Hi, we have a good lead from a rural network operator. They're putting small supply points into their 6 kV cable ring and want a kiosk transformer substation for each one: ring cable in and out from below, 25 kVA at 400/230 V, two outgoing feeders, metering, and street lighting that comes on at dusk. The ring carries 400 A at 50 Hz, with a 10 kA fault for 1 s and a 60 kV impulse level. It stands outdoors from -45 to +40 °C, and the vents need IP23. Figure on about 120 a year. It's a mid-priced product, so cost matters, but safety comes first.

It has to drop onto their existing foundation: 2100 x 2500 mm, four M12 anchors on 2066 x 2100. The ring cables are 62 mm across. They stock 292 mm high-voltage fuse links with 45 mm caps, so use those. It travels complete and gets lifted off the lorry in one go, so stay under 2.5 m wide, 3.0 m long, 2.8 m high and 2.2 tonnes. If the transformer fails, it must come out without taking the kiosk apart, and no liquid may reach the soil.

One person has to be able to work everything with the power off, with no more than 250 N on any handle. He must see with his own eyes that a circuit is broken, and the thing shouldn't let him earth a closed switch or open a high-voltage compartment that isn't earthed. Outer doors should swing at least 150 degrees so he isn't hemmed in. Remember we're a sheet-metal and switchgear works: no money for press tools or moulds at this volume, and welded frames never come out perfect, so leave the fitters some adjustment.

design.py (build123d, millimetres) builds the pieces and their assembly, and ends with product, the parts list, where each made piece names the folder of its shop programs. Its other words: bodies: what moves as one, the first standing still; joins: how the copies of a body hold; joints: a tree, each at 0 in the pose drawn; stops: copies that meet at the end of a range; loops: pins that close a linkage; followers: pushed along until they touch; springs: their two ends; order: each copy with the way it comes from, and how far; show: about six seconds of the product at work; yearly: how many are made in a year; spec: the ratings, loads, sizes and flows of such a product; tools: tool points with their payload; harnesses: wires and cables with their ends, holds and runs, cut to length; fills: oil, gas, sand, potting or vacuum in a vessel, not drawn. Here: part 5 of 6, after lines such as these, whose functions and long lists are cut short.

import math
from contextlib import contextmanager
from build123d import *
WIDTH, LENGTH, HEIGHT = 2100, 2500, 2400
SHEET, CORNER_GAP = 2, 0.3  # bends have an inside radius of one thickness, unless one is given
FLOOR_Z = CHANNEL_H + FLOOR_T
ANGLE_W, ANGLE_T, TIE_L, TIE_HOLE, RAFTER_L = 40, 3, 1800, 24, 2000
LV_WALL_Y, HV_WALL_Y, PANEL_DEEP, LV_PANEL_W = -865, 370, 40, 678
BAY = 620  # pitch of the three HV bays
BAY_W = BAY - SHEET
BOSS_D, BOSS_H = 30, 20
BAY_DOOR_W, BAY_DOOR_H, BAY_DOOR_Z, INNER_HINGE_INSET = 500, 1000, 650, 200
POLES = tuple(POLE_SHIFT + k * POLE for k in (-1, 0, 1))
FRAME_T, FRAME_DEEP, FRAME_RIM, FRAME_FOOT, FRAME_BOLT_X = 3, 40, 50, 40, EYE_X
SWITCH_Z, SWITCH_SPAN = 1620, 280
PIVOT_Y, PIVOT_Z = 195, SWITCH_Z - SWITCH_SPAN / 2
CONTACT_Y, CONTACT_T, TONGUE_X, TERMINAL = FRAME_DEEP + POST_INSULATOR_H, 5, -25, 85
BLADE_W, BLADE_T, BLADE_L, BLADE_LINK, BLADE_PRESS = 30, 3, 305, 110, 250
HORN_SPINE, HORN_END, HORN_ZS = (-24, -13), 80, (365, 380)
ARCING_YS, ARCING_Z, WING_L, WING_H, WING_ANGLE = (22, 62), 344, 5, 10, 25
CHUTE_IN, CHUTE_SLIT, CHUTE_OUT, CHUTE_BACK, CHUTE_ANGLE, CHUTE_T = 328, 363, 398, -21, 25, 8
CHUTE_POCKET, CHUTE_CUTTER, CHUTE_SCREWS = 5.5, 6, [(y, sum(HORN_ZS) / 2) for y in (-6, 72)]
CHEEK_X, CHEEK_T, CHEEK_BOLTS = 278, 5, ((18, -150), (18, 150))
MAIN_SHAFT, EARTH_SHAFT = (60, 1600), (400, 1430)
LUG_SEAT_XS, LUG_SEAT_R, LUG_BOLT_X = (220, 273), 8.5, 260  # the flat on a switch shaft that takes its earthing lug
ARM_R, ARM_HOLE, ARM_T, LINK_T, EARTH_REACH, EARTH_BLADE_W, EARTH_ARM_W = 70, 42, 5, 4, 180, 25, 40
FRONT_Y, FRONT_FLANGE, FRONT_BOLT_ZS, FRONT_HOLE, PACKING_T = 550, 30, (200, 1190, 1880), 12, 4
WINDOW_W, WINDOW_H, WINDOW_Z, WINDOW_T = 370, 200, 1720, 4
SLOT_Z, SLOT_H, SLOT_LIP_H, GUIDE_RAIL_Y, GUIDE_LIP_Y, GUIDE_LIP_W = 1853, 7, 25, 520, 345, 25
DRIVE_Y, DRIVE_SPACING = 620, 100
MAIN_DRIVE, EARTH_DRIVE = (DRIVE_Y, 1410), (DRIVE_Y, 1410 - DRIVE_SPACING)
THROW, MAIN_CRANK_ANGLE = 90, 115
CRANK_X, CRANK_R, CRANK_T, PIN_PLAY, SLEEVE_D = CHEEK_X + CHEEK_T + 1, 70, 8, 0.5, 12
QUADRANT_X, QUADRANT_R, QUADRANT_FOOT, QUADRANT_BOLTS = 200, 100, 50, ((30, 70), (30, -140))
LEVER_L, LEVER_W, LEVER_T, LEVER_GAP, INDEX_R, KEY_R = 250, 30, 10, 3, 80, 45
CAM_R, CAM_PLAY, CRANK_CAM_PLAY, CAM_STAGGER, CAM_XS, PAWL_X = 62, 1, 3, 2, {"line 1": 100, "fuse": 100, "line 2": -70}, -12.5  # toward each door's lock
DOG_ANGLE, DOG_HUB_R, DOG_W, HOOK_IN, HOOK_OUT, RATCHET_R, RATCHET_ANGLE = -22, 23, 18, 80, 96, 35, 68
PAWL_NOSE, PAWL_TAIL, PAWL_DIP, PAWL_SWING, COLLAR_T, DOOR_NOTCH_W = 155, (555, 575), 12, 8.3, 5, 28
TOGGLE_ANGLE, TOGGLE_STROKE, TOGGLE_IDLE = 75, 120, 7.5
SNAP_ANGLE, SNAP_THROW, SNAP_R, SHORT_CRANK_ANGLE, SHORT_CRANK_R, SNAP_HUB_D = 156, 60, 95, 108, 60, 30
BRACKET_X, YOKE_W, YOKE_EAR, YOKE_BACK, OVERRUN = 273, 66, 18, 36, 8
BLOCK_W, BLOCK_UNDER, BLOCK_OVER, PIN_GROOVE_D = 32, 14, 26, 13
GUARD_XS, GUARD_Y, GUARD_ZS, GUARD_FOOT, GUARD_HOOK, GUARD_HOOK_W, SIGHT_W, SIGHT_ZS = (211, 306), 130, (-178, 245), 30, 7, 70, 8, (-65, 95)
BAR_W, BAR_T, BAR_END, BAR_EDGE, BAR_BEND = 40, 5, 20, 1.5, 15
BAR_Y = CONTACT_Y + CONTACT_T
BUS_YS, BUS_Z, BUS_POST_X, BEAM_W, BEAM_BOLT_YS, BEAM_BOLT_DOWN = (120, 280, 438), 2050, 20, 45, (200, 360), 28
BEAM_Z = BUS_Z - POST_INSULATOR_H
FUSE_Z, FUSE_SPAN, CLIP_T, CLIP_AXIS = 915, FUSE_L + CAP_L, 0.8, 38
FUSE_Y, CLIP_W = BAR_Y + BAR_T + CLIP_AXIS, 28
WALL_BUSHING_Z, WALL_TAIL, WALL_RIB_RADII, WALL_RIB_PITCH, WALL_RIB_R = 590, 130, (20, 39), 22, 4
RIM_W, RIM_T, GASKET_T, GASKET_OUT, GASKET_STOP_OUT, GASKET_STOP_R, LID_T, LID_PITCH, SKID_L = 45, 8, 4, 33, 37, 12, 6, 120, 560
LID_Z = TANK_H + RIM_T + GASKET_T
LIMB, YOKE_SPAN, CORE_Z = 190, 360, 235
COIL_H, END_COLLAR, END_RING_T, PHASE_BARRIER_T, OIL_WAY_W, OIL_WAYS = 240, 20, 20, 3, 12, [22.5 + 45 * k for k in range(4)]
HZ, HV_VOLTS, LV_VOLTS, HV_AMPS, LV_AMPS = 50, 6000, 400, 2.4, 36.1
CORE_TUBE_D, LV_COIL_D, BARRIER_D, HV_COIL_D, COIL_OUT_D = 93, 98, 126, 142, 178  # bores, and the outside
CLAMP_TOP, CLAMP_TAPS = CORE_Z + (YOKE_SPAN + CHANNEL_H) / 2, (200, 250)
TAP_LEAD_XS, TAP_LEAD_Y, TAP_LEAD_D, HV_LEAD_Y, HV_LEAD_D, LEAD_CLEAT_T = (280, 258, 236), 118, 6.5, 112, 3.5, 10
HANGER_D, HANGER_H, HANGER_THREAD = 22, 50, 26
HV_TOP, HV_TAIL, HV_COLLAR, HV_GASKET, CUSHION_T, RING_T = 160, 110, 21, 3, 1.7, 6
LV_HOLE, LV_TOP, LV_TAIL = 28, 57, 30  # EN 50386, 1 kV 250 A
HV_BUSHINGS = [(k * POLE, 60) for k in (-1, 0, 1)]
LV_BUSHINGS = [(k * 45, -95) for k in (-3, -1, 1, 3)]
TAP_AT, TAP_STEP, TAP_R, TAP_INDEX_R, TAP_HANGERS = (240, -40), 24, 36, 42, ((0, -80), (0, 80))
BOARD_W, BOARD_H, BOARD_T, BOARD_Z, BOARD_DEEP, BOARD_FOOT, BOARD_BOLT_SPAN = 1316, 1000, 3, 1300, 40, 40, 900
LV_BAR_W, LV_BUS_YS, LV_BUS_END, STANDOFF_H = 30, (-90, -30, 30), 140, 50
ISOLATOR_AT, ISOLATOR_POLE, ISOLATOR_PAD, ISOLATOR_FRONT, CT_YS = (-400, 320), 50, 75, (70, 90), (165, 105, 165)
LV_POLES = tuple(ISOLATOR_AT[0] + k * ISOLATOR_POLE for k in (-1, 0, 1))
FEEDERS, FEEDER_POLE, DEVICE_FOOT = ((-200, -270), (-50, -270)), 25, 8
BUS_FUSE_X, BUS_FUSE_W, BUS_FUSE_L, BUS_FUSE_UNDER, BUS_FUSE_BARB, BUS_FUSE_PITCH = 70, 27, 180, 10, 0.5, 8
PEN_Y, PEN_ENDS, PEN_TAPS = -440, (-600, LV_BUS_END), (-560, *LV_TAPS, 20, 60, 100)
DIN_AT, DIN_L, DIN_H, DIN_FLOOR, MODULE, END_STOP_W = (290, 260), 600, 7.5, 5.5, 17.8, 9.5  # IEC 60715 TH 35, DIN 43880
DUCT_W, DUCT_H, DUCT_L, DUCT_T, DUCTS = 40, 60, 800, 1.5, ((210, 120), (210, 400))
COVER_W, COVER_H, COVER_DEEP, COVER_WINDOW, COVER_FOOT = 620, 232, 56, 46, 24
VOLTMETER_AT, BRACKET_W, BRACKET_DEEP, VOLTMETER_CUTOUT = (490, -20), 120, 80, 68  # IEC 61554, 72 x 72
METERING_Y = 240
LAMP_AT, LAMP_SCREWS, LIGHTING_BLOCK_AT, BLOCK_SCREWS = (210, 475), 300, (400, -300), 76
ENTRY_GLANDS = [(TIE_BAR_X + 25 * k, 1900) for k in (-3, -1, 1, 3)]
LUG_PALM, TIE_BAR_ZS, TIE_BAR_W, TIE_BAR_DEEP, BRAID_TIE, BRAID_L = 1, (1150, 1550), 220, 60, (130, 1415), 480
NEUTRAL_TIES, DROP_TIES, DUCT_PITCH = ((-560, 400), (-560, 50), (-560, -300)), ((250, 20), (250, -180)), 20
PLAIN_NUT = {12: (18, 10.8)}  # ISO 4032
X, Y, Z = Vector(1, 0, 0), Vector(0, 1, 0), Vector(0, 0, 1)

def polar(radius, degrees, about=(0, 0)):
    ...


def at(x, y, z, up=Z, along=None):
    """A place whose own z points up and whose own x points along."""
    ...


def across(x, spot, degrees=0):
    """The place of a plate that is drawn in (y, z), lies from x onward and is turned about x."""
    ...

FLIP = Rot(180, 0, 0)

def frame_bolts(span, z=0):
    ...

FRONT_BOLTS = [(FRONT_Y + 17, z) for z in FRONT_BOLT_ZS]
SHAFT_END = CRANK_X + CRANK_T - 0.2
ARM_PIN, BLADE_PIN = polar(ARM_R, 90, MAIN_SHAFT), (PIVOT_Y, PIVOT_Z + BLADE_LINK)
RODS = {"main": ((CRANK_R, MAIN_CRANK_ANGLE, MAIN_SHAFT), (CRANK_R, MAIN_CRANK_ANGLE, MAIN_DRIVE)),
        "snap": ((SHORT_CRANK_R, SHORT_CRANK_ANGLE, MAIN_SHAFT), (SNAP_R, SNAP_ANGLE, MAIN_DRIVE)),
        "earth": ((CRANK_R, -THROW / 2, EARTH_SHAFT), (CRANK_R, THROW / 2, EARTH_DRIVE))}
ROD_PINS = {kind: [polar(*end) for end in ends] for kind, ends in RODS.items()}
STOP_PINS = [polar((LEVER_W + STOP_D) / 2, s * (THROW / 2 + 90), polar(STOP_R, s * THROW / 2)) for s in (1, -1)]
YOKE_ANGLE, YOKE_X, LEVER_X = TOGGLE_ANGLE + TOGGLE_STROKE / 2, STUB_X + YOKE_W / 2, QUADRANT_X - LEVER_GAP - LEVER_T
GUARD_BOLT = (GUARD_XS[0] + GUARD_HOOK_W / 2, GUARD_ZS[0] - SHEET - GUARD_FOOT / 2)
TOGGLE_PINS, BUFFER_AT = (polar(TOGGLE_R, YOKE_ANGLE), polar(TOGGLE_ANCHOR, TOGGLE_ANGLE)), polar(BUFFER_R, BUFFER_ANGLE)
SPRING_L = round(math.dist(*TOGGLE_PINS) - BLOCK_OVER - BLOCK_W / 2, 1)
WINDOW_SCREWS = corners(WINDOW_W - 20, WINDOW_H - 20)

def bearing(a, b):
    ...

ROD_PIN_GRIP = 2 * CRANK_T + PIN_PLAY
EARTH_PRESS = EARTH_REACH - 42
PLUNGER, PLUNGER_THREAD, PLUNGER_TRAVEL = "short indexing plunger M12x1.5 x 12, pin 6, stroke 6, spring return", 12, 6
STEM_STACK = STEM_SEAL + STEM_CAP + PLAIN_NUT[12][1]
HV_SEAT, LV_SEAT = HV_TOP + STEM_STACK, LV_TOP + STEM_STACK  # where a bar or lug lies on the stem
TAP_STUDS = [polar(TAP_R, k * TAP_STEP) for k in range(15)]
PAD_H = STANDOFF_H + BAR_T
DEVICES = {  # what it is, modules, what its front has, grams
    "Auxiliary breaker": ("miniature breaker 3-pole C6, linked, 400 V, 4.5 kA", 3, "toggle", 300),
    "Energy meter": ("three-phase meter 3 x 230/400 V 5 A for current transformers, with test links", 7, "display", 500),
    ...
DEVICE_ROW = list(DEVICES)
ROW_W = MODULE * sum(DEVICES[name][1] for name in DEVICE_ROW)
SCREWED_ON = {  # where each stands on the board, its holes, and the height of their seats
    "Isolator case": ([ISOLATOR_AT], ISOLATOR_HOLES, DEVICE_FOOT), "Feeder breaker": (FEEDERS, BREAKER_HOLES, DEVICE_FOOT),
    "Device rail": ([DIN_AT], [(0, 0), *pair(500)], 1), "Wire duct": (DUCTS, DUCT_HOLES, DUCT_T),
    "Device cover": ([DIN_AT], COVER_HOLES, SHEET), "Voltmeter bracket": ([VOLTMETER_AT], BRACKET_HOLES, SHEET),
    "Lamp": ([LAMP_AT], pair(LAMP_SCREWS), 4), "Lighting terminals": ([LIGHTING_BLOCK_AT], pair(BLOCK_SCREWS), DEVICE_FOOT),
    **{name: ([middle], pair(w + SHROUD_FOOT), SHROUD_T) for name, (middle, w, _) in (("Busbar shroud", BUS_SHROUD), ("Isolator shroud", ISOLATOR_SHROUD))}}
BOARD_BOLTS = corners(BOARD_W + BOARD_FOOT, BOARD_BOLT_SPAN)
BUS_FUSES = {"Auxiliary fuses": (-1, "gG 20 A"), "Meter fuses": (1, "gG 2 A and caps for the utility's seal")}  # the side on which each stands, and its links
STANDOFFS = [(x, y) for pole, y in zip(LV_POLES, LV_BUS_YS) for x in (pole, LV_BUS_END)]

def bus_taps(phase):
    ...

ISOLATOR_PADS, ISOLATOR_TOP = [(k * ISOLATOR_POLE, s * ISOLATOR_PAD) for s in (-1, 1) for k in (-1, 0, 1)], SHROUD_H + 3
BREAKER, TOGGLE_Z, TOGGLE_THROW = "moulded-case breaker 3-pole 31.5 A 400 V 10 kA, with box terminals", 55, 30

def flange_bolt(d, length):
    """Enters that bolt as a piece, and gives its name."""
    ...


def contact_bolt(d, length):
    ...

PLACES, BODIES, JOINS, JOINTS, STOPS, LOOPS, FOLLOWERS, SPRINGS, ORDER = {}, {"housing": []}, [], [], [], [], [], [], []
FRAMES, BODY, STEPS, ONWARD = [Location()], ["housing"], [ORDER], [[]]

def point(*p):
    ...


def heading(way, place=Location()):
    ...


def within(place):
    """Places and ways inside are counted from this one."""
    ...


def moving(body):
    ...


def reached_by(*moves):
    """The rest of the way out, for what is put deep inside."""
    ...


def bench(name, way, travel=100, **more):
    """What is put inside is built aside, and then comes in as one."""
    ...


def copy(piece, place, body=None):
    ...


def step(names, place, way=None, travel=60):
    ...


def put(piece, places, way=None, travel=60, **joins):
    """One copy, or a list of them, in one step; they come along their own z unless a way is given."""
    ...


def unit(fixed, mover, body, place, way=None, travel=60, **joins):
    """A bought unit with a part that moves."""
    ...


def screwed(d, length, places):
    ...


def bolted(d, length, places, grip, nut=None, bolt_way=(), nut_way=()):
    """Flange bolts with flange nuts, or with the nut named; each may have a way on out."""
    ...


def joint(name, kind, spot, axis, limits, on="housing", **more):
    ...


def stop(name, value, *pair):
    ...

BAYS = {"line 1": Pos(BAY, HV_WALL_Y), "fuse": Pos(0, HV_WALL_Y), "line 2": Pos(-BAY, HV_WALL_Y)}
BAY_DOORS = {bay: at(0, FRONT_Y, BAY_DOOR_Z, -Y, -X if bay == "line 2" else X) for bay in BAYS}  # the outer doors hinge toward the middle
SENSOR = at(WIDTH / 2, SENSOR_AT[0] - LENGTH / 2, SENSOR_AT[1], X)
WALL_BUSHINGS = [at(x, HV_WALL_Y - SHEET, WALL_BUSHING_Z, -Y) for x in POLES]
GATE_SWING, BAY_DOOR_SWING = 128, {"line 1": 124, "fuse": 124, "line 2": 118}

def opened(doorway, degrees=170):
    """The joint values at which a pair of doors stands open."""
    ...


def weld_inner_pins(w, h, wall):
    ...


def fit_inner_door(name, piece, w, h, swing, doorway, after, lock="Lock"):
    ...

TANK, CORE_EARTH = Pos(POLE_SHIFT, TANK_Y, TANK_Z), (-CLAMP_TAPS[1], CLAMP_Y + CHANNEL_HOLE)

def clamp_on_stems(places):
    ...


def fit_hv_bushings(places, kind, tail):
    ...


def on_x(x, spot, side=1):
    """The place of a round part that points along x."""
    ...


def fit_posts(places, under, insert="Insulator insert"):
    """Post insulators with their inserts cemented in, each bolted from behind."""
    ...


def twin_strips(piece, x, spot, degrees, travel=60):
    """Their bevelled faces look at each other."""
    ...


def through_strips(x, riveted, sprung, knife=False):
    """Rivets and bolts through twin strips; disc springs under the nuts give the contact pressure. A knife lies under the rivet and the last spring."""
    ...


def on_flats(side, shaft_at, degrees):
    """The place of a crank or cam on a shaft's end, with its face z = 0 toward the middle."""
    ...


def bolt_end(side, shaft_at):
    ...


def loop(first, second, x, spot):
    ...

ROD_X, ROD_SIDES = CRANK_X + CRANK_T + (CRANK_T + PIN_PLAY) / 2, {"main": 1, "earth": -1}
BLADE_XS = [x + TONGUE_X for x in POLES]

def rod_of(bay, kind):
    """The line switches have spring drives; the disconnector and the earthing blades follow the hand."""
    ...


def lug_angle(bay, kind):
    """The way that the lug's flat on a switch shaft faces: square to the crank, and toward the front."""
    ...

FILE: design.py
def build_switch(bay, chutes):
    pivot, half, arms, shafts = (PIVOT_Y, PIVOT_Z), CONTACT_T / 2, {}, {"main": (MAIN_SHAFT, 90, CONTACT_T / 2), "earth": (EARTH_SHAFT, -90, -ARM_T / 2)}
    put("Switch frame", at(0, 0, SWITCH_Z))
    for piece, z in (("Hinge contact", PIVOT_Z), ("Fixed contact" if chutes else "Disconnector contact", PIVOT_Z + SWITCH_SPAN)):
        fit_posts([at(x, FRAME_DEEP, z, Y) for x in POLES], FRAME_T, "Keyed insert")
        put(piece, [across(x, (CONTACT_Y, z)) for x in POLES], Y)
        screwed(10, 20, [at(x, BAR_Y, z, Y) for x in POLES])
    for side in (-1, 1):
        with bench(f"{bay} cheek {side}", X * side):
            cheek = put("Switch cheek", across(side * (CHEEK_X + CHEEK_T / 2) - CHEEK_T / 2, (0, SWITCH_Z)))
            put("Shaft bush", [on_x(side * CHEEK_X, spot, side) for spot in (MAIN_SHAFT, EARTH_SHAFT)], X * -side, 20, press=cheek)
        screwed(8, 12, [on_x(side * (CHEEK_X - FRAME_T), (y, SWITCH_Z + z), -side) for y, z in CHEEK_BOLTS])
        for kind, (spot, degrees, offset) in shafts.items() if side < 0 else ():
            joint(f"{bay} {kind} shaft", "hinge", (0, *spot), X, None)
            with moving(f"{bay} {kind} shaft"), bench(f"{bay} {kind} shaft", [X * 25, Y * 500]):
                bar = put("Switch shaft", across(0, spot, lug_angle(bay, kind) - 90))
                arms[kind] = [put("Main arm" if kind == "main" else "Earthing arm", across(x + offset, spot, degrees), X, SHAFT_END - x + 10, weld=bar) for x in BLADE_XS]
    with moving(f"{bay} earth shaft"):
        for x in BLADE_XS:
            twin_strips("Earthing strip", x, EARTH_SHAFT, -90)
            through_strips(x, [polar(r, -90, EARTH_SHAFT) for r in (ARM_HOLE, ARM_R)], [polar(EARTH_PRESS, -90, EARTH_SHAFT)])
    for phase, x, arm in zip("ABC", BLADE_XS, arms["main"]):
        link, blade = f"{bay} link {phase}", f"{bay} blade {phase}"
        joint(link, "hinge", (x, *ARM_PIN), X, None, f"{bay} main shaft")
        joint(blade, "hinge", (x, *pivot), X, None)
        loop(link, blade, x, BLADE_PIN)
        with moving(link):
            put("Insulating link", across(x, ARM_PIN, bearing(ARM_PIN, BLADE_PIN)), -X, 20)
        with moving(f"{bay} main shaft"):
            put("Link pin", on_x(x + half, ARM_PIN, -1), travel=20, stake=arm)
        with moving(blade):
            put("Link sleeve", on_x(x - half, BLADE_PIN), travel=20)
            twin_strips("Blade strip", x, pivot, 90, 80)
            if chutes:
                put("Arcing knife", across(x, pivot, 90), X, 30)
            through_strips(x, [BLADE_PIN], [pivot, polar(BLADE_PRESS, 90, pivot)], chutes)
    for kind, (spot, _, _) in shafts.items():
        with moving(f"{bay} {kind} shaft"):  # takes the shaft's earthing lug
            put(contact_bolt(10, 16), at(LUG_BOLT_X, *polar(LUG_SEAT_R + LUG_PALM, lug_angle(bay, kind), spot), Vector(0, *polar(1, lug_angle(bay, kind)))))
    if chutes:
        for k, x in enumerate(BLADE_XS, len(PLACES["Fixed contact"]) - 2):
            put("Arcing contact", at(x, PIVOT_Y + sum(ARCING_YS) / 2, PIVOT_Z + HORN_ZS[1]), Y, 80, solder=f"Fixed contact-{k}")
        for piece, s in (("Arc chute left", -1), ("Arc chute right", 1)):
            put(piece, [across(x, pivot) for x in BLADE_XS], X * s, 20)
        put("Pan screw M4x16", [on_x(x - CHUTE_T, (PIVOT_Y + y, PIVOT_Z + z), -1) for x in BLADE_XS for y, z in CHUTE_SCREWS], travel=30)
    for kind, side in ROD_SIDES.items():
        rod = rod_of(bay, kind)
        (_, degrees, spot), pins = RODS[rod][0], ROD_PINS[rod]
        joint(f"{bay} {kind} rod", "hinge", (side * ROD_X, *pins[0]), X, None, f"{bay} {kind} shaft")
        with moving(f"{bay} {kind} shaft"):
            with bench(f"{bay} {kind} rod", X * side, 20):
                web = put("Short crank" if rod == "snap" else "Switch crank", on_flats(side, spot, degrees))
                with moving(f"{bay} {kind} rod"):
                    put(f"{rod.title()} rod", across(side * ROD_X, pins[0], bearing(*pins)), X * side, 20)
                put("Crank pin", on_x(side * (CRANK_X + CRANK_T), pins[0], side), travel=20, stake=web)
            bolt_end(side, spot)


def unkeyed(bay):
    """The joint values at which a bay's main lever is free: the disconnector's needs the key from the LV isolator."""
    return {**opened("HV"), **({"disconnector key": PLUNGER_TRAVEL} if bay == "fuse" else {})}


def switched(bay, *kinds):
    """The joint values with these levers thrown."""
    values = unkeyed(bay)
    for kind in kinds:
        values |= {f"{bay} {kind} pin": PLUNGER_TRAVEL, f"{bay} {kind} lever": THROW}
        if rod_of(bay, kind) == "snap":
            values |= {f"{bay} toggle": TOGGLE_STROKE - THROW, f"{bay} snap crank": SNAP_THROW}
    return values


def fit_key_lock(name, piece, way, lever, place, after):
    with within(place):
        body, bolt = unit("Key lock body", piece, name, Location(), travel=25)
        joint(name, "slide", (0, 0, 0), way, [0, PLUNGER_TRAVEL], lever, after=after, holds_by=[bolt, body])
    for value in (0, PLUNGER_TRAVEL):
        stop(name, value, bolt, body)


def build_toggle(bay, quadrant):
    """Counted from the main lever's shaft. The lever charges the spring; past dead centre the spring alone throws the blades."""
    (pin, anchor), way = TOGGLE_PINS, Vector(0, *polar(1, bearing(*TOGGLE_PINS)))
    toggle, guide, trunnion, crank = (f"{bay} {name}" for name in ("toggle", "spring guide", "trunnion", "snap crank"))
    block = at(YOKE_X, *pin, way)
    with moving(trunnion):
        put("Spring trunnion", across(YOKE_X, anchor, bearing(pin, anchor)), X)
    bracket = put("Spring bracket", across(BRACKET_X, (0, 0)), X, weld=quadrant)
    stud = put("Buffer stud", on_x(BRACKET_X, BUFFER_AT), weld=bracket)
    buffer = put("Drive buffer", on_x(BRACKET_X + CHEEK_T, BUFFER_AT), snap=stud)
    with moving(toggle):
        put("Toggle yoke", across(YOKE_X, (0, 0), YOKE_ANGLE), Y, 200)
    with moving(guide):
        put("Spring block", block, [way * 45, Y * 200])
        driver = put("Toggle pin", on_x(YOKE_X, pin), travel=120)
        coil = put("Toggle spring", block * Pos(0, 0, BLOCK_OVER), way.cross(X), 200)
        put("Spring guide", block * Pos(0, 0, BLOCK_OVER), travel=220)
    with moving(crank), bench(crank, X):
        plate = put("Snap crank", across(CRANK_X, (0, 0), SNAP_ANGLE))
        put("Snap hub", on_x(CRANK_X + CRANK_T - PIN_PLAY, (0, 0), -1), weld=plate)
    idle, lever = [-TOGGLE_IDLE, TOGGLE_STROKE - THROW + TOGGLE_IDLE], f"{bay} main lever"
    charged = {**unkeyed(bay), f"{bay} main pin": PLUNGER_TRAVEL, lever: TOGGLE_STROKE / 2 + TOGGLE_IDLE}
    joint(toggle, "hinge", (YOKE_X, 0, 0), -X, idle, lever, after={**charged, lever: THROW - TOGGLE_IDLE, crank: SNAP_THROW})
    joint(guide, "hinge", (YOKE_X, *pin), X, None, toggle)
    joint(trunnion, "slide", (YOKE_X, *anchor), way, None, guide)
    loop(trunnion, "housing", YOKE_X, anchor)
    joint(crank, "hinge", (BRACKET_X, 0, 0), -X, [0, SNAP_THROW], after={**charged, toggle: -TOGGLE_IDLE}, holds_by=[driver, plate])
    for value in (0, SNAP_THROW):
        stop(crank, value, plate, buffer)
    SPRINGS.append({"copy": coil, **{end: [body, point(*(block * Pos(0, 0, BLOCK_OVER + z)).position)] for end, body, z in (("from", guide, 0), ("to", trunnion, SPRING_L))}})


def build_drive(bay):
    """Two lever shafts between two quadrants. The earthing half is the main half turned over about y."""
    halves = {"main": at(0, *MAIN_DRIVE), "earth": at(0, *EARTH_DRIVE, -Z, -X)}
    quadrants, stops, levers, sprung, cam_x, pawl_x = {}, {}, {}, rod_of(bay, "main") == "snap", CAM_XS[bay], CAM_XS[bay] + PAWL_X

    def fit_quadrant(kind, piece):
        with within(halves[kind]), bench(f"{bay} {kind} quadrant", X, 120):
            quadrants[kind] = put(piece, Pos(QUADRANT_X, 0, 0))
            if piece == "Spring quadrant":
                build_toggle(bay, quadrants[kind])
            put("Shaft bush", [on_x(QUADRANT_X, (0, z)) for z in (0, -DRIVE_SPACING)], -X, 20, press=quadrants[kind])
            stops[kind] = put("Stop pin", [on_x(QUADRANT_X + CHEEK_T, spot, -1) for spot in STOP_PINS], travel=20, press=quadrants[kind])

    def build_lever(kind, piece):
        name, key = f"{bay} {kind} lever", on_x(LEVER_X, polar(KEY_R, THROW / 2), -1)
        with moving(name), bench(name, [-X * 40, -Y * 400]), within(halves[kind]):
            bar = put("Long drive shaft" if sprung and kind == "earth" else "Drive shaft", across(0, (0, 0), ROD_SIDES[kind] * RODS[kind][1][1]))
            if kind == "earth":
                put("Blocking cam", across(-cam_x - CRANK_T / 2 - CAM_STAGGER, (0, 0), -THROW), X, 420, weld=bar)
                put("Door dog", across(CAM_STAGGER - pawl_x, (0, 0), -DOG_ANGLE) * FLIP, X, 420, weld=bar)
            else:
                put("Blocking cam", across(cam_x - CRANK_T / 2, (0, 0)), X, 420, weld=bar)
                with moving(f"{bay} pawl"):
                    put("Door pawl", across(pawl_x, (0, 0)), -X, 320)
                put("Pawl collar", across(pawl_x - PIN_PLAY / 2 - COLLAR_T, (0, 0)), -X, 320, weld=bar)
            lever = put(piece, across(LEVER_X, (0, 0), THROW / 2), X, 120, weld=bar)
            levers[kind] = lever, unit("Plunger body", "Plunger pin", f"{bay} {kind} pin", on_x(LEVER_X, polar(INDEX_R, THROW / 2), -1), travel=25)
            put("Lever knob", on_x(LEVER_X, polar(LEVER_L, THROW / 2), -1))
            if name == "fuse earth lever":  # its bolt finds a hole only when the transformer is earthed, and then frees the key of the gates
                fit_key_lock("gate key", "Key lock bolt", -Z, name, key, switched(bay, "main", "earth"))
            if name == "fuse main lever":  # its bolt finds a hole only when the disconnector is closed, and then frees the key of the LV isolator
                fit_key_lock("disconnector key", "Shot lock bolt", Z, name, key, {**opened("HV"), "LV isolator": THROW})

    fit_quadrant("main", "Spring quadrant" if sprung else "Disconnector quadrant")
    with bench(f"{bay} lever shafts", -X, 120):  # together, as their cams lie in each other
        build_lever("earth", "Earthing lever")
        build_lever("main", "Spring lever" if sprung else "Main lever")
    fit_quadrant("earth", "Earthing quadrant")
    for kind, (lever, (plunger, pin)) in levers.items():
        name, first = f"{bay} {kind} lever", switched(bay, "main") if kind == "earth" else unkeyed(bay) | ({f"{bay} toggle": 0} if sprung else {})
        with within(halves[kind]):
            joint(name, "hinge", (0, 0, 0), -X, [0, THROW], after={**first, f"{bay} {kind} pin": PLUNGER_TRAVEL}, holds_by=[pin, quadrants[kind]])
            joint(f"{bay} {kind} pin", "slide", (QUADRANT_X, *polar(INDEX_R, THROW / 2)), -X, [0, PLUNGER_TRAVEL], name, holds_by=[pin, plunger])
        for value, pulled, dowel in zip((0, THROW), (0, PLUNGER_TRAVEL), stops[kind]):
            stop(name, value, lever, dowel)
            stop(f"{bay} {kind} pin", pulled, pin, plunger)
        with moving(name):
            if kind == "main" and sprung:
                screwed(10, 16, [on_x(SHAFT_END, MAIN_DRIVE)])
            else:
                _, degrees, spot = RODS[kind][1]
                for piece, side in [("Drive crank", ROD_SIDES[kind]), *[("Earthing cam", 1)] * sprung]:
                    put(piece, on_flats(side, spot, degrees), X * side, 20)
                    bolt_end(side, spot)
    joint(f"{bay} pawl", "hinge", (pawl_x, *MAIN_DRIVE), X, [0, PAWL_SWING])
    FOLLOWERS.append({"joint": f"{bay} pawl", "between": [BODIES[f"{bay} {body}"][0] for body in ("pawl", "door")], "toward": 1})


def bolt_frame(span, z):
    """Through the partition, into the earth bars or lifting straps behind it."""
    with reached_by(Y * 65, -Z * 30, Y * 620, Z * 1800):
        screwed(10, 20, [at(x, FRAME_T, height, Y) for x, height in frame_bolts(span, z)])


def fit_fuse_base():
    ends = [(FUSE_Z + s * FUSE_SPAN / 2, s) for s in (1, -1)]
    with bench("fuse base", [Y * 40, Z * 1600]):
        put("Fuse frame", at(0, 0, FUSE_Z))
        fit_posts([at(x, FRAME_DEEP + CONTACT_T - CLIP_T, z, Y) for x in POLES for z, _ in ends], FRAME_T)
    bolt_frame(FUSE_SPAN, FUSE_Z)


def fit_fuses():
    stems, clips = [at(x, BAR_Y, WALL_BUSHING_Z, Y) for x in POLES], {}
    put("Brass nut M12", [place * Pos(0, 0, -PLAIN_NUT[12][1]) for place in stems])
    for piece, s in (("Upper fuse bar", 1), ("Lower fuse bar", -1)):
        z = FUSE_Z + s * FUSE_SPAN / 2
        put("Clip spring", [at(x, BAR_Y, z) for x in POLES], Y)
        put(piece, [at(x, BAR_Y, z, Y, Z * s) for x in POLES])
        clips[s] = put("Fuse clip", [at(x, BAR_Y + BAR_T, z, Z * s, X * s) for x in POLES], Y)
        put(contact_bolt(10, 25), [at(x, BAR_Y + BAR_T + CLIP_T, z, Y) for x in POLES])
    bolted(12, 30, [at(x, BAR_Y + BAR_T, PIVOT_Z - TERMINAL, Y) for x in POLES], BAR_T + CONTACT_T, "Contact nut M12",
           [Y * 60, -Z * 200, Y * 450, Z * 1200], [-Z * 200, X * 80, Y * 590, Z * 1200])
    clamp_on_stems([place * Pos(0, 0, BAR_T) for place in stems])
    for k, x in enumerate(POLES):
        with within(Pos(x, FUSE_Y, FUSE_Z)), bench(f"fuse {k + 1}", Y, 80):
            put("Fuse body", Location())
            for s in (1, -1):
                put("Fuse cap", at(0, 0, s * FUSE_SPAN / 2, Z * s), clamp=clips[s][k])


def fit_busbars():
    for s in (-1, 1):
        with within(Pos(s * BAY / 2, HV_WALL_Y)):
            with bench(f"busbar beam {s}", Z, 400):
                put("Busbar beam", at(-SHEET / 2 - ANGLE_T, 0, BEAM_Z, -Z, Y))
                fit_posts([at(BUS_POST_X, y, BEAM_Z) for y in BUS_YS], ANGLE_T)
            bolted(8, 16, [on_x(-SHEET / 2 - ANGLE_T, (y, BEAM_Z - BEAM_BOLT_DOWN), -1) for y in BEAM_BOLT_YS], ANGLE_T + SHEET)
    terminal = PIVOT_Z + SWITCH_SPAN + TERMINAL
    with within(Pos(0, HV_WALL_Y)):
        for phase, x, y in zip("ABC", POLES, BUS_YS):
            xs = [x + k * BAY for k in (-1, 0, 1)]
            put(f"Dropper {phase}", [at(u, BAR_Y, terminal) for u in xs], Z, 400)
            bolted(12, 30, [at(u, BAR_Y + BAR_T, terminal, Y) for u in xs], BAR_T + CONTACT_T, "Contact nut M12", [X * 60, Z * 600], [X * 60, Z * 600])
        for phase, x, y in zip("ABC", POLES, BUS_YS):
            put(f"HV busbar {phase}", at(x - BAY, y, BUS_Z), Z, 300)
            screwed(10, 20, [at(s * BAY / 2 + BUS_POST_X, y, BUS_Z + BAR_T) for s in (-1, 1)])
            bolted(12, 30, [at(x + k * BAY, y, BUS_Z + BAR_T) for k in (-1, 0, 1)], 2 * BAR_T, "Contact nut M12", nut_way=[X * 60, -Y * 55, Z * 400])


def fit_hv_bays():
    past_the_rods = [Y * 150, Z * 2200]
    put(flange_bolt(10, 40), fit_hv_bushings(WALL_BUSHINGS, "Wall", WALL_TAIL), travel=230)
    for bay, frame in BAYS.items():
        with within(frame):
            if bay == "fuse":
                fit_fuse_base()
            with bench(f"{bay} switch", Z, 1100):
                build_switch(bay, chutes=bay != "fuse")
            bolt_frame(SWITCH_SPAN, SWITCH_Z)
            if bay == "fuse":
                fit_fuses()
    fit_busbars()
    for bay, frame in BAYS.items():
        with within(frame), bench(f"{bay} front", [Y * 150, Z * 2200]):
            front = put("Bay front", at(0, FRONT_Y, FLOOR_Z))
            put("Slot lip", at(PACKING_T / 2, FRONT_Y - SHEET, SLOT_Z + SLOT_LIP_H / 2 - SLOT_H, -Y), glue=front)
            put("Bay window", at(0, FRONT_Y, WINDOW_Z, Y))
            put("Tapping screw", [at(x, FRONT_Y + WINDOW_T, WINDOW_Z + z, Y) for x, z in WINDOW_SCREWS])
            with within(BAY_DOORS[bay]):
                weld_inner_pins(BAY_DOOR_W, BAY_DOOR_H, front)
                fit_inner_door(f"{bay} door", "Bay door", BAY_DOOR_W, BAY_DOOR_H, BAY_DOOR_SWING[bay], "HV", switched(bay, "main", "earth"))
        with within(frame):
            put("Front packing", across(-BAY_W / 2, (0, 0)), past_the_rods)
    for k in range(4):  # a front's flange on one side of each wall, packing and flange on the other
        wall, flange, packed = (k - 1.5) * BAY, SHEET * (k > 0), (PACKING_T + SHEET) * (k < 3)
        head, s = (wall - SHEET / 2 - flange, -1) if k else (wall + SHEET / 2 + packed, 1)
        bolted(8, 20, [on_x(head, (HV_WALL_Y + y, z), s) for y, z in FRONT_BOLTS], flange + SHEET + packed, None, past_the_rods, past_the_rods)
    for bay in ("line 1", "line 2", "fuse"):
        with within(BAYS[bay]):
            with bench(f"{bay} drive", [Z * (PAWL_DIP + 2), Y * 80, -Z * 500, X * (-BAYS[bay].position.X / 4) + Y * 10, Y * 500]):
                build_drive(bay)
            screwed(8, 12, [at(s * (QUADRANT_X + x), FRONT_Y - SHEET, spot[1] + s * z, -Y) for s, spot in ((1, MAIN_DRIVE), (-1, EARTH_DRIVE)) for x, z in QUADRANT_BOLTS])
            for kind, side in ROD_SIDES.items():
                (start, end), sprung = ROD_PINS[rod_of(bay, kind)], rod_of(bay, kind) == "snap"
                loop(f"{bay} {kind} rod", f"{bay} snap crank" if sprung else f"{bay} {kind} lever", side * ROD_X, end)
                with moving(f"{bay} {kind} rod"):
                    hole = polar(round(math.dist(start, end), 1), bearing(start, end), start)
                    pin = put("Rod pin", on_x(side * CRANK_X, hole, side), [X * -30 * side, Y * (-15 if sprung else 60), Z * 1000])
                    put("Rod pin clip", at(side * (CRANK_X + ROD_PIN_GRIP), *hole, X * side, -Z), Z, 1000, snap=pin)
            with moving(f"{bay} door"):  # set to the hook once the drive is on
                put("Door hasp", at(CAM_XS[bay], *EARTH_DRIVE), [-X * 15, Y * 500], weld=BODIES[f"{bay} door"][0])
            if bay != "fuse":
                put("Drive guard", at(0, *MAIN_DRIVE), [Z * (GUARD_HOOK + 0.5), Y * 80, -X * 105, Y * 500])
                with reached_by(Y * 60, -X * 80, Y * 500):
                    screwed(8, 12, [at(GUARD_BOLT[0], FRONT_Y + CHEEK_T + SHEET, MAIN_DRIVE[1] + GUARD_BOLT[1], Y)])


# ======================================================================== LV board
LV_FACE = at(0, LV_WALL_Y - BOARD_DEEP, BOARD_Z, -Y)


def screw_down(piece):
    places, holes, seat = SCREWED_ON[piece]
    put("Pan screw M5x12", [Pos(x + u, y + v, seat) for x, y in places for u, v in holes], travel=80)


def screw_on(piece):
    names = put(piece, [Pos(*p) for p in SCREWED_ON[piece][0]], travel=90)
    screw_down(piece)
    return names


def fit_lv_switches():
    with within(Pos(*ISOLATOR_AT)):
        case, handle = unit("Isolator case", "Isolator handle", "LV isolator", Location())
        STEPS[-1][-1]["put"].append(copy("Isolator pads", Location()))
        joint("LV isolator", "hinge", (0, 0, ISOLATOR_TOP), Z, [0, THROW], holds_by=[handle, case])
    screw_down("Isolator case")
    for k, spot in enumerate(FEEDERS, 1):
        with within(Pos(*spot)):
            case, toggle = copy("Feeder breaker", Location()), copy("Feeder toggle", Pos(0, 0, TOGGLE_Z) * Rot(-TOGGLE_THROW / 2, 0, 0), f"feeder {k}")
            step([case, toggle], Location())
            joint(f"feeder {k}", "hinge", (0, 0, TOGGLE_Z), X, [0, TOGGLE_THROW], holds_by=[toggle, case])
    screw_down("Feeder breaker")


def fit_lv_bars():
    put("Busbar insulator", [Pos(*p) for p in STANDOFFS])
    screwed(10, 16, [Pos(*p, -BOARD_T) * FLIP for p in STANDOFFS])
    for k, (phase, x, y) in enumerate(zip("ABC", LV_POLES, LV_BUS_YS)):
        put(f"LV busbar {phase}", Pos(x, y, STANDOFF_H))
        with bench(f"riser {phase}", Z, 120):
            riser = put(f"LV riser {phase}", at(x, y, PAD_H, Z, Y))
            put("Current transformer", at(x, CT_YS[k] + 30, PAD_H, -Y), Y, 200, clamp=riser)
        put(contact_bolt(10, 25), Pos(x, y, PAD_H + BAR_T))
        screwed(10, 20, [Pos(LV_BUS_END, y, PAD_H)])
        put(contact_bolt(6, 10), [Pos(x + run, y, PAD_H + LUG_PALM) for run, _ in bus_taps(k)])
    put(contact_bolt(8, 16), [Pos(*ISOLATOR_AT) * Pos(x, y, PAD_H + (BAR_T if y < 0 else LUG_PALM)) for x, y in ISOLATOR_PADS])
    for name, (side, _) in BUS_FUSES.items():
        put(name, Pos(BUS_FUSE_X + side * BUS_FUSE_W / 2, LV_BUS_YS[1]), snap=[f"LV busbar {phase}-1" for phase in "ABC"])
    put("Neutral bar", Pos(PEN_ENDS[0], PEN_Y, BOSS_H))
    put(contact_bolt(10, 25), [Pos(x, PEN_Y, BOSS_H + BAR_T + LUG_PALM * (x > 0)) for x in PEN_ENDS])
    put(contact_bolt(6, 10), [Pos(x, PEN_Y, BOSS_H + BAR_T + LUG_PALM) for x in PEN_TAPS])


def fit_rail_devices():
    rail, = screw_on("Device rail")
    with within(Pos(*DIN_AT, DIN_H - DIN_FLOOR)):
        edge = -ROW_W / 2
        for name in DEVICE_ROW:
            wide = DEVICES[name][1] * MODULE
            put(name, Pos(edge + wide / 2, 0), X, DIN_L / 2 - edge + 10)
            edge += wide
        for s in (-1, 1):
            put("Rail end clamp", Pos(s * (ROW_W + END_STOP_W) / 2, 0), X * s, 30, clamp=rail)


def fit_lv_board():
    with within(LV_FACE):
        with bench("LV board", Z, 700):
            board = put("LV board", Location())
            put("Earth boss", [Pos(x, PEN_Y) for x in PEN_ENDS], weld=board)  # carry the neutral bar, and earth the board by it
            fit_lv_switches()
            fit_lv_bars()
            fit_rail_devices()
            ducts = screw_on("Wire duct")
            screw_on("Lamp")
            screw_on("Lighting terminals")
            put("Voltmeter", Pos(*VOLTMETER_AT, BRACKET_DEEP), snap=screw_on("Voltmeter bracket"))
        bolted(8, 16, [Pos(*p, BOARD_T - BOARD_DEEP) for p in BOARD_BOLTS], BOARD_T + SHEET, nut_way=[-Z * 60, Y * 1600])
        for spot, duct in zip(DUCTS[::-1], ducts[::-1]):
            put("Wire duct lid", Pos(*spot, DUCT_H), snap=duct)
        screw_on("Device cover")
        screw_on("Busbar shroud")
        screw_on("Isolator shroud")


# ======================================================================== wiring
HARNESSES, COLOURS = [], ("brown", "black", "grey")


def wire_end(on, by, spot, out, row=None, **more):
    return {"on": on, "by": by, "at": point(*spot), "out": heading(out), **({"row": heading(row)} if row else {}), **more}


def lug(fastener, d, spot, out, axis):
    """A ring lug under the bolt or nut that stands at this spot."""
    away = [math.dist(place.position, point(*spot)) for place in PLACES[fastener]]
    return wire_end(f"{fastener}-{away.index(min(away)) + 1}", f"ring M{d}", Vector(spot) + out * (2.2 if "nut" in fastener else 0), out, axis)


def hold(spot, along, **by):
    return {**by, "at": point(*spot), "along": heading(along)}


def led(*spots):
    return [point(*spot) for spot in spots]


def dressed(*via, **more):
    """A run that is bent by hand along its points, which give its length."""
    return {"via": [item for station in via for item in ([station, 0] if isinstance(station, str) else [station])][:-1], "dressed": True, **more}


def harness(name, after, ends, runs, wires, holds=None):
    HARNESSES.append({"name": name, "after": after, "ends": ends, "holds": holds or {}, "runs": runs, "wires": wires})


def lead(name, after, net, size, amps, start, via, end, holds=None, **run):
    harness(name, after, {"a": start, "b": end}, [dressed("a", *via, "b", **run)], [[net, "a.1", "b.1", size, amps]], holds)


def wire_transformer():
    """In the oil: coils to bushings and to the tap switch, in oil-proof PTFE wire; the 6 kV leads run in sleeves and through the cleat."""
    r, top, hv_z, lv_z = COIL_OUT_D / 2, CORE_Z + COIL_H / 2, LID_Z + LID_T - HV_TAIL - STEM_STACK, LID_Z - LV_TAIL - STEM_STACK
    line_z = top - END_COLLAR - 5

    def lv_start(k, side):
        way = Vector(*polar(1, side * 22.5 - 90))
        root = Vector((k - 1) * LIMB, 0, top + 4) + way * (LV_COIL_D + BARRIER_D) / 4
        return wire_end(f"LV coil-{k + 1}", "weld", root, way), root + way * 60

    def lv_stem(k):
        return lug("Contact nut M12", 12, (*LV_BUSHINGS[k], lv_z), -X, -Z)

    with within(TANK):
        for k, phase in enumerate("ABC"):
            x, (u, v), coil = (k - 1) * LIMB, HV_BUSHINGS[k], f"HV coil-{k + 1}"
            lead(f"HV lead {phase}", "@lid", f"HV {phase}", "2.5 mm2 brown PTFE", HV_AMPS, wire_end(coil, "solder", (x, r, line_z), Y),
                 [*led((x, HV_LEAD_Y, line_z), (u, HV_LEAD_Y, CLAMP_TOP - 30)), "cleat", *led((u, HV_LEAD_Y, hv_z - 2))], lug("Contact nut M12", 12, (u, v, hv_z), Y, -Z),
                 {"cleat": hold((u, HV_LEAD_Y, CLAMP_TOP + LEAD_CLEAT_T / 2), Z, by="Lead cleat-1")}, cover="brown sleeve")
            start, knee = lv_start(k, 1)
            u, v = LV_BUSHINGS[k + 1]
            lead(f"LV lead {phase}", "@lid", f"L{k + 1}", "16 mm2 brown PTFE", LV_AMPS, start,
                 led(knee, (knee.X, knee.Y, 425), (u - 48, knee.Y, 510), (u - 48, v, lv_z - 4)), lv_stem(k + 1))
            z, rise, cross, tails = CORE_Z + (k - 1) * 40, TAP_LEAD_XS[k], CLAMP_TOP + 40 + 12 * k, LID_Z - HANGER_H - 16
            studs = [(TAP_AT[0] + u, TAP_AT[1] + v, tails) for n in range(-2, 3) for u, v in [TAP_STUDS[(0, 10, 5)[k] + n]]]
            harness(f"Tap leads {phase}", "@lid",
                    {"coil": wire_end(coil, "solder", (x, r, z), Y, Z, pitch=4),
                     "board": wire_end(f"Tap stud-{(1, 11, 6)[k]}", "solder", studs[2], -Z, pins={str(n): point(*p) for n, p in enumerate(studs, 1)})},
                    [dressed("coil", *led((x, TAP_LEAD_Y, z), (rise, TAP_LEAD_Y, z)), "cleat", *led((rise, TAP_LEAD_Y, cross), (*studs[2][:2], cross)), "board", cover="brown sleeve")],
                    [[f"tap {phase}{n}", f"coil.{n}", f"board.{n}", "1.5 mm2 brown PTFE", HV_AMPS] for n in range(1, 6)],
                    {"cleat": hold((rise, TAP_LEAD_Y, CLAMP_TOP + LEAD_CLEAT_T / 2), Z, by="Lead cleat-1")})
        lead("Core earth", "@lid", "PE", "4 mm2 green-yellow", 0, wire_end("Core yoke-2", "solder", (-LIMB - 10, 0, CLAMP_TOP), Z),
             led((-LIMB - 10, 0, CLAMP_TOP + 25), (CORE_EARTH[0], 0, CLAMP_TOP + 15)), lug("Contact bolt M8x16", 8, (*CORE_EARTH, CLAMP_TOP), -Y, Z))
        starts, star_y, star_z = [lv_start(k, -1) for k in range(3)], -122, top - 70
        (u, v), knees = LV_BUSHINGS[0], [knee for _, knee in starts]
        harness("LV star point", "@lid",
                {**{phase: start for phase, (start, _) in zip("ABC", starts)}, "star": {"by": "splice", **hold((-255, star_y, 480), Z)}, "stem": lv_stem(0)},
                [dressed("C", *led(knees[2], (knees[2].X, star_y, star_z)), "low"), dressed("B", *led(knees[1], (knees[1].X, star_y, star_z)), "low"),
                 dressed("low", *led((-280, star_y, star_z), (-280, star_y, top + 20)), "high"), dressed("A", *led(knees[0]), "high"),
                 dressed("high", "star"), dressed("star", *led((-255, v - 10, lv_z - 4)), "stem")],
                [*[["N", f"{phase}.1", "star.1", "16 mm2 blue PTFE", LV_AMPS] for phase in "ABC"], ["N", "star.1", "stem.1", "16 mm2 blue PTFE", LV_AMPS]],
                {"low": hold((-110, star_y, star_z), -X), "high": hold((-255, star_y, 440), Z)})

def wire_lv_power():
    for k, (x, z) in enumerate(ENTRY_GLANDS):
        y, gland = LV_WALL_Y + SHEET + TIE_BAR_DEEP + 4.5, f"Cable gland M20-{k + 1}"
        holds = {f"bar {n}": hold((x, y, height), Z, tie=f"Cable tie bar-{n}") for n, height in enumerate(TIE_BAR_ZS, 1)}
        holds["gland"] = hold((x, LV_WALL_Y + 15, z), -Y, by=gland)
        with within(TANK):
            u, v, w = *LV_BUSHINGS[k], LID_Z + LID_T + LV_SEAT
            start, sweep = lug("Contact nut M12", 12, (u, v, w), -Y, Z), led((u, v - 120, w + 4))
        via = [*sweep, point(x, y, TIE_BAR_ZS[0] - 100), "bar 1", "bar 2", point(x, y + 10, z), "gland"]
        with within(LV_FACE):
            if k:
                u, v = LV_POLES[k - 1], ISOLATOR_AT[1] + ISOLATOR_PAD
                lead(f"Supply L{k}", "Device cover-1", f"L{k}", f"16 mm2 {COLOURS[k - 1]}", LV_AMPS, start,
                     via + led((x, z - BOARD_Z, 20), (u, v + 90, PAD_H + 4)), lug("Contact bolt M8x16", 8, (u, v, PAD_H), Y, Z), holds, cover="sleeve")
            else:
                ties = {f"board {n}": hold((*spot, 4.5), -Y, tie="LV board-1") for n, spot in enumerate(NEUTRAL_TIES, 1)}
                lead("Supply N", "Device cover-1", "N", "16 mm2 blue", LV_AMPS, start,
                     [*via, *led((x, z - BOARD_Z, 20), (PEN_TAPS[0], BOARD_H / 2, 10)), *ties], neutral_lug(0), {**holds, **ties}, cover="sleeve")
    with within(LV_FACE):
        for n, (centre, height) in enumerate(FEEDERS, 1):
            for k, y in enumerate(LV_BUS_YS):
                x = centre + (k - 1) * FEEDER_POLE
                lead(f"Feeder {n} L{k + 1}", "Voltmeter-1", f"L{k + 1}", f"10 mm2 {COLOURS[k]}", 31.5, bus_lug(k, centre, -Y),
                     led(*[(x, y - 40, PAD_H + 12), (x, LV_BUS_YS[0] - 25, PAD_H + 12)][:2 * k], (x, height + 90, 25)),
                     wire_end(f"Feeder breaker-{n}", "ferrule", (x, height + 65, 25), Y), cover="sleeve")


def bus_lug(k, centre, out):
    return wire_end(f"LV busbar {'ABC'[k]}-1", "ring M6", (centre + (k - 1) * FEEDER_POLE, LV_BUS_YS[k], PAD_H), out, Z)


def neutral_lug(k):
    return wire_end("Neutral bar-1", "ring M6", (PEN_TAPS[k], PEN_Y, BOSS_H + BAR_T), Y, Z)


def fuse_end(name):
    """The terminals of a fuse base, and the point where its wires pass the shroud."""
    side, y = BUS_FUSES[name][0], LV_BUS_YS[1] + BUS_FUSE_L / 2
    return (wire_end(f"{name}-1", "ferrule", (BUS_FUSE_X + side * BUS_FUSE_W / 2, y, STANDOFF_H), Y, X, pitch=BUS_FUSE_PITCH),
            (BUS_FUSE_X + side * DUCT_PITCH, y + 22, STANDOFF_H - 3))


def control_wires():
    """An end is a device's tag with t for its top terminals or b for its bottom ones."""
    chains = [("PE", "6 mm2 green-yellow", 0, "FVt.2 pen3.1"), ("N", "4 mm2 blue", 16, "XT.4 pen5.1"), ("N", "2.5 mm2 blue", 1, "pen5.1 PIt.7 KMt.4 KLt.2 lamp.2"),
              ("aux 1", "2.5 mm2 brown", 1, "TLt.1 SFt.1 PV.1"), ("aux 2", "2.5 mm2 black", 1, "TLt.2 SFt.2 PV.2"),
              ("aux 3", "2.5 mm2 grey", 1, "SFt.3 SAt.1 KLt.1 lamp.1"), ("dusk", "2.5 mm2 red", 0.1, "KLb.1 SAt.2"), ("coil", "2.5 mm2 red", 0.1, "SAb.1 KMb.4"),
              ("36 V a", "2.5 mm2 white", 1.1, "TLt.3 XSt.1"), ("36 V b", "2.5 mm2 white", 1.1, "TLt.4 XSt.3"),
              ("CT S2", "2.5 mm2 white", 3.6, "PIb.2 TA1.2 TA2.2 PIb.4 TA3.2 PIb.6 pen4.1")]
    for k, colour in enumerate(COLOURS, 1):
        chains += [(f"own needs {k}", f"4 mm2 {colour}", 17, f"FU.{k} SFb.{k} FVb.{k} QFb.{k}"), (f"fused {k}", f"4 mm2 {colour}", 16, f"QFt.{k} KMt.{k}"),
                   (f"lighting {k}", f"4 mm2 {colour}", 16, f"KMb.{k} XT.{k}"), (f"CT{k} S1", f"2.5 mm2 {colour}", 3.6, f"TA{k}.1 PIb.{2 * k - 1}")]
    return [[net, a, b, size, amps] for net, size, amps, chain in chains for pins in [chain.split()] for a, b in zip(pins, pins[1:])]


def wire_lv_control():
    wires, ends, holds, runs, z = control_wires(), {}, {}, [], DIN_H - DIN_FLOOR + 25
    stations, used = ({}, {}), {pin for wire in wires for pin in wire[1:3]}

    def in_duct(duct, x, side=0):
        """The point in a duct at the slot nearest to x, or the point before that slot above or below."""
        x0, y0 = DUCTS[duct]
        return x0 + round((x - x0) / DUCT_PITCH) * DUCT_PITCH, y0 + side * DUCT_W, z

    def breakout(duct, x):
        spot = in_duct(duct, x)
        name = stations[duct][spot[0]] = f"duct {duct + 1} slot {(spot[0] - DUCTS[duct][0] + DUCT_L // 2) // DUCT_PITCH}"
        holds[name] = hold(spot, X)
        return name

    def into(duct, x, side):
        return point(*in_duct(duct, x, side)), breakout(duct, x)

    with within(LV_FACE):
        edge, drop_x, bridge_x = DIN_AT[0] - ROW_W / 2, DROP_TIES[0][0], DIN_AT[0] - COVER_W / 2 - 70
        for name, tag in zip(DEVICE_ROW, "SF PI FV QF KM KL SA TL XS".split()):
            modules = DEVICES[name][1]
            for duct, end, s in ((0, tag + "b", -1), (1, tag + "t", 1)):
                xs, y = {str(n): edge + (n - 0.5) * MODULE for n in range(1, modules + 1) if f"{end}.{n}" in used}, DIN_AT[1] + s * 45
                if xs:
                    x = sum(xs.values()) / len(xs)
                    ends[end] = wire_end(f"{name}-1", "ferrule", (x, y, z), Y * s, X, pins={n: point(u, y, z) for n, u in xs.items()})
                    runs.append(dressed(end, *(into(duct, x, -s) if tag != "XS" else [*led(in_duct(duct, x, -s), in_duct(duct, x)), runs[-1]["via"][-1]])))
            edge += modules * MODULE
        for k, (x, y) in enumerate(zip(LV_POLES, CT_YS)):
            ends[f"TA{k + 1}"] = wire_end(f"Current transformer-{k + 1}", "ferrule", (x, y + 30, PAD_H + 45), Y, X, pitch=24)
            runs.append(dressed(f"TA{k + 1}", *led((x, 250 - 10 * k, PAD_H + 45)), "metering"))
        ends["FU"], slot = fuse_end("Auxiliary fuses")
        runs.append(dressed("FU", *led(slot), breakout(0, slot[0])))
        holds.update({"metering": hold((-305, METERING_Y, PAD_H + 38), X), "drop": hold((drop_x, -220, 12), -Y), "neutrals": hold((150, PEN_Y + 80, 28), -X),
                      **{f"tie {n}": hold((*spot, 7), -Y, tie="LV board-1") for n, spot in enumerate(DROP_TIES, 1)}})
        ends.update({"PV": wire_end("Voltmeter-1", "ferrule", (VOLTMETER_AT[0], VOLTMETER_AT[1] + VOLTMETER_CUTOUT / 2, BRACKET_DEEP - 38), Y, X, pitch=30),
                     "lamp": wire_end("Lamp-1", "lead", (LAMP_AT[0], LAMP_AT[1] - 16, z), -Y, X, pitch=4),
                     "XT": wire_end("Lighting terminals-1", "ferrule", (LIGHTING_BLOCK_AT[0], LIGHTING_BLOCK_AT[1] + 19, 12.5), Y, X, pitch=15),
                     **{f"pen{k}": neutral_lug(k) for k in (3, 4, 5)}})
        runs += [dressed("metering", *led((-240, METERING_Y, PAD_H + 38), (-240, DUCTS[0][1], z)), breakout(0, bridge_x)),
                 dressed(breakout(0, bridge_x), *led(in_duct(0, bridge_x, 1), in_duct(1, bridge_x)), breakout(1, min(stations[1]))),
                 dressed("PV", *led(in_duct(0, VOLTMETER_AT[0], -1), in_duct(0, VOLTMETER_AT[0])), breakout(0, max(stations[0]))),
                 dressed("lamp", *into(1, LAMP_AT[0], 1)), dressed("tie 1", *led(in_duct(0, drop_x, -1.5)), *into(0, drop_x, -0.4)),
                 dressed("tie 1", "tie 2", "drop", cover="sleeve"), dressed("drop", *led((300, -235, 12), (LIGHTING_BLOCK_AT[0], -215, 12)), "XT", cover="sleeve"),
                 dressed("drop", *led((drop_x, PEN_Y + 80, 20)), "neutrals", cover="sleeve"),
                 *[dressed("neutrals", *led((PEN_TAPS[k], PEN_Y + 120 - 10 * k, 28)), f"pen{k}") for k in (3, 4, 5)]]
        for duct, slots in enumerate(stations, 1):
            names = [slots[x] for x in sorted(slots)]
            runs += [dressed(a, b, **{"in": f"Wire duct-{duct}"}) for a, b in zip(names, names[1:])]
    harness("Control", "Voltmeter-1", ends, runs, wires, holds)


def wire_meter_voltage():
    """From the sealed fuses to the meter, unbroken; in the ducts it lies over the other wires."""
    first, low = DIN_AT[0] - ROW_W / 2 + (DEVICES[DEVICE_ROW[0]][1] + 0.5) * MODULE, DIN_H - DIN_FLOOR + 25
    (middle, lower), (_, upper) = DUCTS
    bridge, down = (middle + round((x - middle) / DUCT_PITCH) * DUCT_PITCH for x in (DIN_AT[0] - COVER_W / 2 - 50, first + 2 * MODULE))
    with within(LV_FACE):
        start, (x, y, z) = fuse_end("Meter fuses")
        ends = {"FU": start, "PI": wire_end("Energy meter-1", "ferrule", (first + 2 * MODULE, DIN_AT[1] + 45, low), Y, X, pitch=2 * MODULE)}
        holds = {"board": hold((bridge, (lower + upper) / 2, 4), Y, by="tape", on="LV board-1")}
        runs = [dressed("FU", *led((x, y, z), (x, lower, z), (bridge, lower, z), (bridge, lower + DUCT_W, z)), "board",
                        *led((bridge, upper - DUCT_W, z), (bridge, upper, z), (down, upper, z), (down, upper - DUCT_W - 10, low + 5)), "PI")]
    harness("Meter voltage", "Voltmeter-1", ends, runs, [[f"meter {k}", f"FU.{k}", f"PI.{k}", f"2.5 mm2 {colour}", 0.1] for k, colour in enumerate(COLOURS, 1)], holds)


def wire_daylight_sensor():
    """Along the corner panel and the partition, then through the lower duct and under the cover to the relay."""
    before = sum(DEVICES[name][1] for name in DEVICE_ROW[:DEVICE_ROW.index("Photo relay")])
    wall, (_, y, z) = LV_WALL_Y - 2.5, SENSOR.position
    drops = {f"drop {k + 1}": hold((760, wall, z - 100 - 240 * k), -Z, by="tape", on="LV partition right-1") for k in range(3)}
    holds = {"wall": hold((930, wall, z), -X, by="tape", on="LV partition right-1"), **drops}
    start, via = wire_end("Daylight sensor-1", "lead", (WIDTH / 2 - 16, y, z), -X), [*led((985, y, z), (985, wall - 3, z)), "wall", *led((760, wall, z)), *drops]
    with within(LV_FACE):
        x, level, high = DIN_AT[0] - ROW_W / 2 + (before + 2) * MODULE, DUCTS[0][1] + 32, DIN_H - DIN_FLOOR + 25
        end = wire_end("Photo relay-1", "ferrule", (x, DIN_AT[1] - 45, high), -Y, X, pitch=MODULE)
        slot = DUCTS[0][0] + round((x - DUCTS[0][0]) / DUCT_PITCH) * DUCT_PITCH
        holds["board"] = hold((BOARD_W / 2 - 15, DUCTS[0][1], 2.5), -X, by="tape", on="LV board-1")
        via += [*led((760, DUCTS[0][1], 4)), "board", *led((DUCTS[0][0] + DUCT_L / 2, DUCTS[0][1], 9), (slot, DUCTS[0][1], 13), (slot, level, 15))]
    HARNESSES.append({"name": "Daylight sensor", "after": "Wire duct lid-1", "ends": {"sensor": start, "relay": end}, "holds": holds, "runs": [dressed("sensor", *via, "relay")],
                      "cables": [{"kind": "2x0.5 cable", "d": 5, "from": "sensor", "to": "relay",
                                  "cores": [["light a", "1", "1", "brown", 0.01], ["light b", "2", "2", "blue", 0.01]]}]})


def shaft_lug(spot, facing, out):
    return lug("Contact bolt M10x16", 10, (LUG_BOLT_X, *polar(LUG_SEAT_R, facing, spot)), out, Vector(0, *polar(1, facing)))
